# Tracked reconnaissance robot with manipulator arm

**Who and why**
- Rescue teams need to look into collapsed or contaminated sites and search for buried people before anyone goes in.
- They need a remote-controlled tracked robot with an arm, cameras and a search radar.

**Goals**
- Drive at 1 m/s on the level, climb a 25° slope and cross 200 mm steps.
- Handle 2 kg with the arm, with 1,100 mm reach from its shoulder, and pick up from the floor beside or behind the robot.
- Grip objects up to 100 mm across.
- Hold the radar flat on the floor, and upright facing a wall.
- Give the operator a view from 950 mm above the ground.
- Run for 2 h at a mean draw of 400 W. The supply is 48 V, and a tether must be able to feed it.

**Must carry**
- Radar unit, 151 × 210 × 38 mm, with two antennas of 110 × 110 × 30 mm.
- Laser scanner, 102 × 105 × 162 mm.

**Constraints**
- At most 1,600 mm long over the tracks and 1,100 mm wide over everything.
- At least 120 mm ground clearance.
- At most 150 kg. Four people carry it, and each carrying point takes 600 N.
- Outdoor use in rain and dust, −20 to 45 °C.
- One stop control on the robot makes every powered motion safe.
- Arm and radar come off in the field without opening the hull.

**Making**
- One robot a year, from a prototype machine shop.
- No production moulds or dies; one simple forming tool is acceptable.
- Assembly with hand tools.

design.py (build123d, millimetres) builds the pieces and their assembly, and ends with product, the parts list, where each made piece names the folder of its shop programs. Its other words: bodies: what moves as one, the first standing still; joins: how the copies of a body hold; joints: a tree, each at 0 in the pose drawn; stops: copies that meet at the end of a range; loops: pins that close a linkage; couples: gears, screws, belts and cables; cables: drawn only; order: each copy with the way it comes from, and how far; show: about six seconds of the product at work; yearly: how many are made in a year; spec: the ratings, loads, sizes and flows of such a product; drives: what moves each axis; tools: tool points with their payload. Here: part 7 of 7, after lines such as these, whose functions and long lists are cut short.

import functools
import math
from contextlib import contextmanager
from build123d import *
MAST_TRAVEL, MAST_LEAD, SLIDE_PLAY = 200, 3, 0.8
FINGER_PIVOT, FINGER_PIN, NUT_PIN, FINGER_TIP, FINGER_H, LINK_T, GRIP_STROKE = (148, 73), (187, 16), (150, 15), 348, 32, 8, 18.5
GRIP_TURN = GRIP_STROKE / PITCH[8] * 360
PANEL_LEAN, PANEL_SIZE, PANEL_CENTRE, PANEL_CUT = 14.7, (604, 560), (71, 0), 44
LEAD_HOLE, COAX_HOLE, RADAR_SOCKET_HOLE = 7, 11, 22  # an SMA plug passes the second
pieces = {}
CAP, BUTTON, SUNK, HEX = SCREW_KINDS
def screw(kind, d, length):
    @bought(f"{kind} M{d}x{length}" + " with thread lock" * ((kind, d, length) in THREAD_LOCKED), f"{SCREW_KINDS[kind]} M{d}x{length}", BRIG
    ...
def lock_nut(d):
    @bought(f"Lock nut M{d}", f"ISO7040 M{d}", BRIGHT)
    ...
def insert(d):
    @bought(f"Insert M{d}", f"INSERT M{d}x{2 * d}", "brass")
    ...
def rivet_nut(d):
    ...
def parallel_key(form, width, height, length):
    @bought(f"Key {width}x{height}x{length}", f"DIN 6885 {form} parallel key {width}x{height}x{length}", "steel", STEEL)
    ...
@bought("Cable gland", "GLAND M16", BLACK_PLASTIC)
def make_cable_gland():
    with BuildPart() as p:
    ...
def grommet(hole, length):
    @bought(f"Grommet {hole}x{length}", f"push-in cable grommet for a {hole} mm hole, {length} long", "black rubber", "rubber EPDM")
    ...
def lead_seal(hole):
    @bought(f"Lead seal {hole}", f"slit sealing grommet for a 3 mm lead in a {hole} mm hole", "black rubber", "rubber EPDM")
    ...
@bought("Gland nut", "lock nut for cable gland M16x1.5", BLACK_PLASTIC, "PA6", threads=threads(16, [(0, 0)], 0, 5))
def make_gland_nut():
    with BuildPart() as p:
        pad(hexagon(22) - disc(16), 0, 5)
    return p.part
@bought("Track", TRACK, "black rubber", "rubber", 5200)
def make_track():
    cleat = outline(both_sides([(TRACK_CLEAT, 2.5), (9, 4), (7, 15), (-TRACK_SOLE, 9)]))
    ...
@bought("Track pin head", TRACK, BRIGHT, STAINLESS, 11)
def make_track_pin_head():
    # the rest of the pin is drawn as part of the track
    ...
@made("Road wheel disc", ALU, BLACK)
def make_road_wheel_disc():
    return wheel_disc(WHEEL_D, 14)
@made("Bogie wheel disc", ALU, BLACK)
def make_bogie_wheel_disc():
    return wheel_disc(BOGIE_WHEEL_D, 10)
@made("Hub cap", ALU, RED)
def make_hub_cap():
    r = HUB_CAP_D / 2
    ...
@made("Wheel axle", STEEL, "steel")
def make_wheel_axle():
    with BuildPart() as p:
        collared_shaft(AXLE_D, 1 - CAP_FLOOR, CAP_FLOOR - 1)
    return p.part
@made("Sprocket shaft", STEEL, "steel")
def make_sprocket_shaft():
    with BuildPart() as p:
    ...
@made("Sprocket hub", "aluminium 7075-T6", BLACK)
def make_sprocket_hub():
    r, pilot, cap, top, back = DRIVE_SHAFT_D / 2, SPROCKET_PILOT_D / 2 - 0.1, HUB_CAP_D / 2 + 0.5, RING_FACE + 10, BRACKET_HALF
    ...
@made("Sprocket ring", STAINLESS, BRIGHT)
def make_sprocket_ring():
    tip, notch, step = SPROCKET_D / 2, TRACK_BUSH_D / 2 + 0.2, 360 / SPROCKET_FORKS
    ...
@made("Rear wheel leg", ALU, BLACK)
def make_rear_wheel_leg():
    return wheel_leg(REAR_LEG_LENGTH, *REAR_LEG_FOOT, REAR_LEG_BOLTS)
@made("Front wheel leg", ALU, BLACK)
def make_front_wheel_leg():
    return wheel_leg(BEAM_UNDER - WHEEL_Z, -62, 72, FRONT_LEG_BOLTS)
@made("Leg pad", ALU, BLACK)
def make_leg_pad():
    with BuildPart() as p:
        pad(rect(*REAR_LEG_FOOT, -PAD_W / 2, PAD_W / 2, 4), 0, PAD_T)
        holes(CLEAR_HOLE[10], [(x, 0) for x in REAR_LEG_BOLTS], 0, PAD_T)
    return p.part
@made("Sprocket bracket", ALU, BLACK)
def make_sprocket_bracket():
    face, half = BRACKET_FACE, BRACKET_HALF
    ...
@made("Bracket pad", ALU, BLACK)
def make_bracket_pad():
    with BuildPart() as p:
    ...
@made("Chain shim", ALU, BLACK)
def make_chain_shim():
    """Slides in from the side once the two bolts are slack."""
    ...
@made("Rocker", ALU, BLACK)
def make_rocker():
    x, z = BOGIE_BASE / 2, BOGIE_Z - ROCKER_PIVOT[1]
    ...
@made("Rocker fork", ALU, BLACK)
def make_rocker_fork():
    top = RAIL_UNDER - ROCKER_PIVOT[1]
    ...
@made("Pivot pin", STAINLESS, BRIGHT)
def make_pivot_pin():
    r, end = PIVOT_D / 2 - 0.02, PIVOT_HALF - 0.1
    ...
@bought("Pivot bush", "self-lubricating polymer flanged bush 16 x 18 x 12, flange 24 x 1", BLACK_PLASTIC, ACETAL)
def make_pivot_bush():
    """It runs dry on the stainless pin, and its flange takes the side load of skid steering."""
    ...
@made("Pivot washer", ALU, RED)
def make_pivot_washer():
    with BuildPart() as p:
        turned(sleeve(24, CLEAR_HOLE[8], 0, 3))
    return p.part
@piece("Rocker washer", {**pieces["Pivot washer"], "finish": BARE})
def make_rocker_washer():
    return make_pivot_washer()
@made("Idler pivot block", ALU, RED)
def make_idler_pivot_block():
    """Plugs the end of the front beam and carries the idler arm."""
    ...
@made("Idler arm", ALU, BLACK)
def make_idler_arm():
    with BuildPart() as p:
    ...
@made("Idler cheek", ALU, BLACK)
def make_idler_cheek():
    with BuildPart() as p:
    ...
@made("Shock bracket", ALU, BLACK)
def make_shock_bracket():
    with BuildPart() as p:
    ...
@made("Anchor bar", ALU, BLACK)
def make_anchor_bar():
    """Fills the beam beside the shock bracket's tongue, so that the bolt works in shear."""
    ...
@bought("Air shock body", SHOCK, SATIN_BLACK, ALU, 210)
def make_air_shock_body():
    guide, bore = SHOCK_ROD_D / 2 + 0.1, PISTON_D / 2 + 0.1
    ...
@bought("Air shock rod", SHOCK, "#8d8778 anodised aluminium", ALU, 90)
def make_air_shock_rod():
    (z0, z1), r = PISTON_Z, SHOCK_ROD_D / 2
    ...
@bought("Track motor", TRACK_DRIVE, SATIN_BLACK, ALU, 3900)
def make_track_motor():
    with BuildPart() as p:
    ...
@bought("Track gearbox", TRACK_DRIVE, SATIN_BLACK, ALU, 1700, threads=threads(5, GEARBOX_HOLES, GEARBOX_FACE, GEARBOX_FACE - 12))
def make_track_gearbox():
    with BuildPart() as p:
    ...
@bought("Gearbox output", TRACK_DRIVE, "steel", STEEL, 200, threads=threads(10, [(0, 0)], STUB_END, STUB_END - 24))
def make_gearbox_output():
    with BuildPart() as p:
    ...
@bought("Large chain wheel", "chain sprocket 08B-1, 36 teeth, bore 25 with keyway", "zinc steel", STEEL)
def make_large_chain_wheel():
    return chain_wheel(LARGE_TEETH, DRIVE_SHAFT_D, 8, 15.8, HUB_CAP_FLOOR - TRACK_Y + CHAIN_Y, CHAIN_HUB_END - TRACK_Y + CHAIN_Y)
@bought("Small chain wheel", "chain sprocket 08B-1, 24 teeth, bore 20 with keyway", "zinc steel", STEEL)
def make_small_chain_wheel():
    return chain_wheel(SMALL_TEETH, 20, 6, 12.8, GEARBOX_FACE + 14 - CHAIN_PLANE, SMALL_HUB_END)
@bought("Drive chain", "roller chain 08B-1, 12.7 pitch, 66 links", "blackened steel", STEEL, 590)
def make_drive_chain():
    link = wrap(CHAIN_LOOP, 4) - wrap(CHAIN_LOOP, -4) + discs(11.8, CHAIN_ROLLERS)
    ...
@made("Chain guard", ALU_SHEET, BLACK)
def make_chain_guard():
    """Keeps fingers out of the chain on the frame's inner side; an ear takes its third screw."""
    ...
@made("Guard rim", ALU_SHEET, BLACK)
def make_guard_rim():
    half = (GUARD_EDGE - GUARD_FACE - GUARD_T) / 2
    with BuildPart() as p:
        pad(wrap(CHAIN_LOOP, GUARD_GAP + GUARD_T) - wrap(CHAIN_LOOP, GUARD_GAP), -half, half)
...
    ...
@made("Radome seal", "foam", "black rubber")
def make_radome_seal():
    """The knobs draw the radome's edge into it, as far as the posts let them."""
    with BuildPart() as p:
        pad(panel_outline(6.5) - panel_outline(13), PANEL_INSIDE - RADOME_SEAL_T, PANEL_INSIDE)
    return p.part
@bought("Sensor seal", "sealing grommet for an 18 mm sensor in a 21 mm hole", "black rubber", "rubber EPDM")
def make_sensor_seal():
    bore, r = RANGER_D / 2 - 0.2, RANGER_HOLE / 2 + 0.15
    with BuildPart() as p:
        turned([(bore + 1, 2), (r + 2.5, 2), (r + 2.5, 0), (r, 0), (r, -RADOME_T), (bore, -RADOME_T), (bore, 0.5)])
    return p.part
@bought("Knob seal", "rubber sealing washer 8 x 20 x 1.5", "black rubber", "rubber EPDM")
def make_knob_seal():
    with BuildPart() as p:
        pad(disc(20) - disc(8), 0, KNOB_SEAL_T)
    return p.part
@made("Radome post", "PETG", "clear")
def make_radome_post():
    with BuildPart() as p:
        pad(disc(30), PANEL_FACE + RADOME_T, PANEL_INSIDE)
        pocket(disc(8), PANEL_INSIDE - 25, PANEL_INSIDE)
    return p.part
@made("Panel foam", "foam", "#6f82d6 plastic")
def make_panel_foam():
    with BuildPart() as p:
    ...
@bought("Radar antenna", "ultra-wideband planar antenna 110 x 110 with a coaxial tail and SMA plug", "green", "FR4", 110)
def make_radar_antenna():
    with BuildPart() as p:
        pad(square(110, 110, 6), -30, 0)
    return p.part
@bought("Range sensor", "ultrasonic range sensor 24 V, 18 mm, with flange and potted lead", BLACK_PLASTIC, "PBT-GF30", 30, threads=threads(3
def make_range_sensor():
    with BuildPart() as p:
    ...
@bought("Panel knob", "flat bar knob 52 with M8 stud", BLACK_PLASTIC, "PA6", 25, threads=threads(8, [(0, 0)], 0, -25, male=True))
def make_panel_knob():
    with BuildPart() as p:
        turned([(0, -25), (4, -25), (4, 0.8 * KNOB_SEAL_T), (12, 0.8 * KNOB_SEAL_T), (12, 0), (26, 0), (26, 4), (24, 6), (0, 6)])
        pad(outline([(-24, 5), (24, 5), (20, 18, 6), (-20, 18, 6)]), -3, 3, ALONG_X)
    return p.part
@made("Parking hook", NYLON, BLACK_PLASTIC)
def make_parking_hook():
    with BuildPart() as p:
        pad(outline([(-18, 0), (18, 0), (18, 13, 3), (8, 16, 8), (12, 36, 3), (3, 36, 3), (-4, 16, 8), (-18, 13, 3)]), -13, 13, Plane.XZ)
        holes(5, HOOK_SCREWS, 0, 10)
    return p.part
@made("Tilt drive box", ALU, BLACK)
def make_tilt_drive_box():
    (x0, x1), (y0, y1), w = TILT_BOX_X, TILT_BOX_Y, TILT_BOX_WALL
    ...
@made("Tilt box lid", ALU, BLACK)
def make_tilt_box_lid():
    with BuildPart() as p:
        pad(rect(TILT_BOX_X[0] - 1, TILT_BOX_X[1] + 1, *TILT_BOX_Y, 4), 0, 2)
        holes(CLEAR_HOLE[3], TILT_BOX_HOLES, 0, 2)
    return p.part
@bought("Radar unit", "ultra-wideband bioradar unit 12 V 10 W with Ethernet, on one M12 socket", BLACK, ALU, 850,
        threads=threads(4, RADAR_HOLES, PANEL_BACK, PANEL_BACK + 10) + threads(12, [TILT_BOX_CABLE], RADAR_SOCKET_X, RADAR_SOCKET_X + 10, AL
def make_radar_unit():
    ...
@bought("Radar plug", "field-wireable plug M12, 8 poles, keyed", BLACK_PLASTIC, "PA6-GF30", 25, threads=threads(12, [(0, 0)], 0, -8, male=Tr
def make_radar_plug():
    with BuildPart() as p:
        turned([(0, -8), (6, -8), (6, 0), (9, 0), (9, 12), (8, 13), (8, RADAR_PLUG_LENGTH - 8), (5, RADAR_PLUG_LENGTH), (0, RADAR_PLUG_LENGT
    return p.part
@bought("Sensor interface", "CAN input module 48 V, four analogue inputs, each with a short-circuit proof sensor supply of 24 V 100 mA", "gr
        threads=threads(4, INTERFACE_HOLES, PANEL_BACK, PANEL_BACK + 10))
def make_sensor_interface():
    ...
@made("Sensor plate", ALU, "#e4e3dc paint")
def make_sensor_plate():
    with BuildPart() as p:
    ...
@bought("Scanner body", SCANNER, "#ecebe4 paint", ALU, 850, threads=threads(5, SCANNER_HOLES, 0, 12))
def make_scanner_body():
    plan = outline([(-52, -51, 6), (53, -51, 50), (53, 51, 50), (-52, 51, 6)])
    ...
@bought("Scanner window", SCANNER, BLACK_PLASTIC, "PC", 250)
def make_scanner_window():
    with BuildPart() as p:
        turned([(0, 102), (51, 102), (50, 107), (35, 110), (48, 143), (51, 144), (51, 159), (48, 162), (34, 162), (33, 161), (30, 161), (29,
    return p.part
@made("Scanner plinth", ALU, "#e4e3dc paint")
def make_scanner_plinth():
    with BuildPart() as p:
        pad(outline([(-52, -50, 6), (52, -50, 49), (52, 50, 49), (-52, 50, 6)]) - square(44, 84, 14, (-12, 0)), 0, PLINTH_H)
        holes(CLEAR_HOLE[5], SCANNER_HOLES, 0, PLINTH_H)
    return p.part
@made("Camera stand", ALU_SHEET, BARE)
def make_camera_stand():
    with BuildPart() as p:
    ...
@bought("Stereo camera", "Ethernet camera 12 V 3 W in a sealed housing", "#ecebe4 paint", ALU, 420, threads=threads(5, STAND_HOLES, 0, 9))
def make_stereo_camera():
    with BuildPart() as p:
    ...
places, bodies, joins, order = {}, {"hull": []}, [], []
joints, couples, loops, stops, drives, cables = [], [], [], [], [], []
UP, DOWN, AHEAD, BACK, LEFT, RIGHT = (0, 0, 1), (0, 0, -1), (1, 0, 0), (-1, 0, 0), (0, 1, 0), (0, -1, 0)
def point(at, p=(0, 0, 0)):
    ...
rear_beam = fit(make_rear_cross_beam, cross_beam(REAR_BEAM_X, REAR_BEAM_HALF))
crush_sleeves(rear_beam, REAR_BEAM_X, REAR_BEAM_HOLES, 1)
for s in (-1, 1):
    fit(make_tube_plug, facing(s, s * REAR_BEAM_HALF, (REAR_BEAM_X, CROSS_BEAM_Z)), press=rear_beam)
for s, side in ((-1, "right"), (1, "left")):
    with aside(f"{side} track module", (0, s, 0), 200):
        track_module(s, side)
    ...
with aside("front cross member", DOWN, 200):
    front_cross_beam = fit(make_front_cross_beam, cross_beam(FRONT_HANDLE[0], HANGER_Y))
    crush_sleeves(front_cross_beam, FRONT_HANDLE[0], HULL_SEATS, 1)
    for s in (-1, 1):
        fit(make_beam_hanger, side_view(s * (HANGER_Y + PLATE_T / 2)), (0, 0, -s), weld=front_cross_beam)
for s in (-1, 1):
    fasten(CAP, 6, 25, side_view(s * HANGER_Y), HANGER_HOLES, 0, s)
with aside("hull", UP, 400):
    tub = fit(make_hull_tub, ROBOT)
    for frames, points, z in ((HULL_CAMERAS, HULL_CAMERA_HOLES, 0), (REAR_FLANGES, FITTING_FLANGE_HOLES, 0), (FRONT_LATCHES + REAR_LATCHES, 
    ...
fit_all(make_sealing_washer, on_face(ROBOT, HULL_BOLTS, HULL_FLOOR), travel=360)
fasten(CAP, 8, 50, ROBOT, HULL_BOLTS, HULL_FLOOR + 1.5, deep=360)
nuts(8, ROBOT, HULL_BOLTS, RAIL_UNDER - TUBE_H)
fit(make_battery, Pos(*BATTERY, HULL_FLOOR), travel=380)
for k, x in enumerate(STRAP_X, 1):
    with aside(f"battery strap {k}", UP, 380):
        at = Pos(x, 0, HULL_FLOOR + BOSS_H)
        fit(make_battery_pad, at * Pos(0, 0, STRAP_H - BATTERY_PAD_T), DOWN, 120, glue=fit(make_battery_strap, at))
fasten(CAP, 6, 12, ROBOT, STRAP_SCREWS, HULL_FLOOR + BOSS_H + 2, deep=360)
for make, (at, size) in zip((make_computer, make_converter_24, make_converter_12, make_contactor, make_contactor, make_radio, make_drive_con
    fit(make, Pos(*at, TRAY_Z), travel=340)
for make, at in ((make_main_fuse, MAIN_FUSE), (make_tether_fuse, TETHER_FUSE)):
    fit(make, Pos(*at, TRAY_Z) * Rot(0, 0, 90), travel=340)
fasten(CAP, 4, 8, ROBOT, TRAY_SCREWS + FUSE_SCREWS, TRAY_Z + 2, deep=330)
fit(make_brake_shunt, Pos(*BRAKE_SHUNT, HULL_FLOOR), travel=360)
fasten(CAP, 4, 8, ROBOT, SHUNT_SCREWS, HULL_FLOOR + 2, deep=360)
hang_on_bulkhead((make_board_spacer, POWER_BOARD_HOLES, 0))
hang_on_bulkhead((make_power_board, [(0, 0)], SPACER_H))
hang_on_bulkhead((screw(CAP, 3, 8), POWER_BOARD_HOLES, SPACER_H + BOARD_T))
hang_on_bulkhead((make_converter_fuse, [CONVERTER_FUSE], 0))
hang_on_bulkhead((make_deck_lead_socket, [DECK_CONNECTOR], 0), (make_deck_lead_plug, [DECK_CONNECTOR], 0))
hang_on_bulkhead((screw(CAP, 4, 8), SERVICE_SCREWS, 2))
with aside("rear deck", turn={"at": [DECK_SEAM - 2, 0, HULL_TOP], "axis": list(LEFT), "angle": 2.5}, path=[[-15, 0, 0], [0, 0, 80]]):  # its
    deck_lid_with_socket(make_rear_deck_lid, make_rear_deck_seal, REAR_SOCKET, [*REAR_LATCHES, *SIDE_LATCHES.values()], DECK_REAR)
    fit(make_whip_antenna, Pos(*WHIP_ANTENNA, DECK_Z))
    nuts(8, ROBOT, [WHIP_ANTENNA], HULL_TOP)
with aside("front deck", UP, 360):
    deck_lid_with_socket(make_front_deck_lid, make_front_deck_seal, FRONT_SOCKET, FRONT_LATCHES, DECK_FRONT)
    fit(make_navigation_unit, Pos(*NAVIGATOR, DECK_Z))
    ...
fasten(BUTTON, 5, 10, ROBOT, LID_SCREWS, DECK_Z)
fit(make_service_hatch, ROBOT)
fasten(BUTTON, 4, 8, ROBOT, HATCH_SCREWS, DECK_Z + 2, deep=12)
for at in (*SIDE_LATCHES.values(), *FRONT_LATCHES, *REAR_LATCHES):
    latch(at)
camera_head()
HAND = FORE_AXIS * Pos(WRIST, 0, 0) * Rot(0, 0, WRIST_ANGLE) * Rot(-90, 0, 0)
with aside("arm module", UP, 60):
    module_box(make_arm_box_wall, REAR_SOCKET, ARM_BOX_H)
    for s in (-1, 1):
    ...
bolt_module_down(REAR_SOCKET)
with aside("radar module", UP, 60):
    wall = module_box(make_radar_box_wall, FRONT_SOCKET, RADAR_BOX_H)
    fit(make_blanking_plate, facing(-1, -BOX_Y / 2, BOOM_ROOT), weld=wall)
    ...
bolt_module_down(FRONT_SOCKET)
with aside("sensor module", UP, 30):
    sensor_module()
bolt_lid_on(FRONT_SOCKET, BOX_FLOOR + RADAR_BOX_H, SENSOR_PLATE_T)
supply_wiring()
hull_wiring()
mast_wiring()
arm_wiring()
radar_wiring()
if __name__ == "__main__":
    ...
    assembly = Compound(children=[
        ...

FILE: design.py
        places["Grommet 10x19"][0] * grommet(10, 19)(),  # Grommet 10x19-1
        places["Grommet 22x6"][0] * grommet(22, 6)(),  # Grommet 22x6-1
        places["Grommet 18x6"][0] * grommet(18, 6)(),  # Grommet 18x6-1
        *[at * screw(HEX, 6, 10)() for at in places["Hex bolt M6x10"]],  # Hex bolt M6x10
        *[at * screw(HEX, 8, 18)() for at in places["Hex bolt M8x18"]],  # Hex bolt M8x18
        *[at * screw(HEX, 8, 30)() for at in places["Hex bolt M8x30"]],  # Hex bolt M8x30
        *[at * screw(HEX, 8, 80)() for at in places["Hex bolt M8x80"]],  # Hex bolt M8x80
        *[at * insert(4)() for at in places["Insert M4"]],  # Insert M4
        *[at * insert(5)() for at in places["Insert M5"]],  # Insert M5
        *[at * parallel_key("AB", 8, 7, 20)() for at in places["Key 8x7x20"]],  # Key 8x7x20
        *[at * parallel_key("A", 8, 7, 45)() for at in places["Key 8x7x45"]],  # Key 8x7x45
        *[at * lead_seal(LEAD_HOLE)() for at in places["Lead seal 7"]],  # Lead seal 7
        *[at * lead_seal(COAX_HOLE)() for at in places["Lead seal 11"]],  # Lead seal 11
        *[at * lock_nut(5)() for at in places["Lock nut M5"]],  # Lock nut M5
        *[at * lock_nut(8)() for at in places["Lock nut M8"]],  # Lock nut M8
        *[at * rivet_nut(4)() for at in places["Rivet nut M4"]],  # Rivet nut M4
        *[at * rivet_nut(6)() for at in places["Rivet nut M6"]],  # Rivet nut M6
        *[at * screw(SUNK, 10, 25)() for at in places["Sunk screw M10x25 with thread lock"]],  # Sunk screw M10x25 with thread lock
        *[at * screw(SUNK, 3, 12)() for at in places["Sunk screw M3x12"]],  # Sunk screw M3x12
        *[at * screw(SUNK, 4, 10)() for at in places["Sunk screw M4x10"]],  # Sunk screw M4x10
        *[at * screw(SUNK, 4, 12)() for at in places["Sunk screw M4x12"]],  # Sunk screw M4x12
        *[at * screw(SUNK, 4, 16)() for at in places["Sunk screw M4x16"]],  # Sunk screw M4x16
        *[at * screw(SUNK, 5, 16)() for at in places["Sunk screw M5x16"]],  # Sunk screw M5x16
        *[at * screw(SUNK, 6, 20)() for at in places["Sunk screw M6x20"]],  # Sunk screw M6x20
    ])

product = {
    "name": "Tracked reconnaissance robot with manipulator arm",
    "yearly": 1,

    "pieces": pieces,
    "bodies": bodies,
    "joins": joins,
    "joints": joints,
    "stops": stops,
    "loops": loops,
    "couples": couples,
    "drives": drives,
    # Supply: battery 48 V 26 Ah, 80 A > main fuse 80 A, beside its pole > battery switch > two contactors in series > power board;
    #   battery switch > fuse 15 A > converters. The tether socket charges the battery through the switch's second pole, a fuse of 30 A and the management board; its return lead goes to the battery's minus.
    #   Battery, all fuses and the plug of the lid's own harness lie under the latched rear lid.
    #   48 V switched, 65 A: power board, with a fuse for each track motor (30 A; its controller draws 25 A at most, works its brake and reads its encoder),
    #     for the arm module (10 A; the joint boards of base, shoulder and elbow), for the brake shunt (30 A), for the drive converter (10 A),
    #     and for the radar module (10 A; the boom's joint board, the panel actuator, and the sensor interface, which feeds the four range sensors 24 V and reads them).
    #     Each joint board drives its winding (5 A rated, 12 A peak) and its brake (24 V by PWM), and reads its absolute ring encoder; all its parts on the rail bear 100 V.
    #   24 V 15 A, from the first converter, through the first breaker: computer (3 A), safety relay and its coils (1 A), scanner (1 A).
    #   12 V 8 A, from the second, through the second breaker: radio router (1.5 A); the router's port feed for hull cameras, navigation unit and head (2 A);
    #     radar module, with switch, radar and stereo cameras (2 A); the arm's camera and torch (1 A). An Ethernet lead has two cores a pole, good for 3 A.
    #   24 V switched, 10 A, from the drive converter, through the third breaker: the gripper motor with its controller (3 A); the mast controller (6 A), which drives
    #     the mast motor and reads its encoder and limit switches, and from which one lead of 24 V and CAN goes on to the drivers in the pan and then the tilt actuator.
    #   CAN joins the computer, through the power board, to every controller. Ethernet, with 12 V on its spare pairs, joins the router to the hull cameras,
    #     to the navigation unit, to the head's video encoder, to the arm's camera, and to the switch that serves scanner, stereo cameras and radar.
    #   Through the arm run three cables: 48 V with CAN from board to board (CAN alone from the elbow on), and past the boards 24 V and Ethernet; through the boom, the first and the last.
    #   The stop button's two channels go to the safety relay, which drops both contactors and the controllers' enable: all eleven drives go dead and the brakes fall in.
    #     It watches the mirror contacts, and on starting closes the second contactor only after the precharge relay has bridged it through 10 ohm for half a second.
    # A harness is drawn as one round cable, without its plugs and ties
    "cables": cables,
    "order": order,
    "tools": [{"on": "Finger pad-1", "at": point(HAND, (FINGER_TIP - 20, 0, 0)), "payload_kg": 2}],
    "spec": {"grams": 150000, "volts": 48, "watts": 400, "run_hours": 2,
             "use": "vehicle, outdoor", "celsius": [-20, 45], "loads": [{"on": f"Carry handle-{k}", "newtons": 600, "way": UP} for k in (1, 2)]},
    "show": [
        {"move": {"right sprocket": 360, "left sprocket": 360, "mast": MAST_TRAVEL, "camera pan": 75}, "seconds": 1.2},
        {"move": {"boom": BOOM_DOWN, "panel tilt": -90 - PANEL_LEAN - BOOM_DOWN, "camera tilt": -30, "elbow": 50, "shoulder": -45}, "seconds": 1.3},
        {"move": {"arm base": -160, "gripper screw": GRIP_TURN, "camera pan": -85}, "seconds": 1.2},
        {"move": {"shoulder": -164, "elbow": 74}, "seconds": 1.2},
        {"move": {"gripper screw": GRIP_TURN / 4}, "seconds": 0.5},
        {"move": {"shoulder": -70, "elbow": 60, "boom": -45, "panel tilt": 30.3, "camera tilt": 10}, "seconds": 1.2},
    ],
}
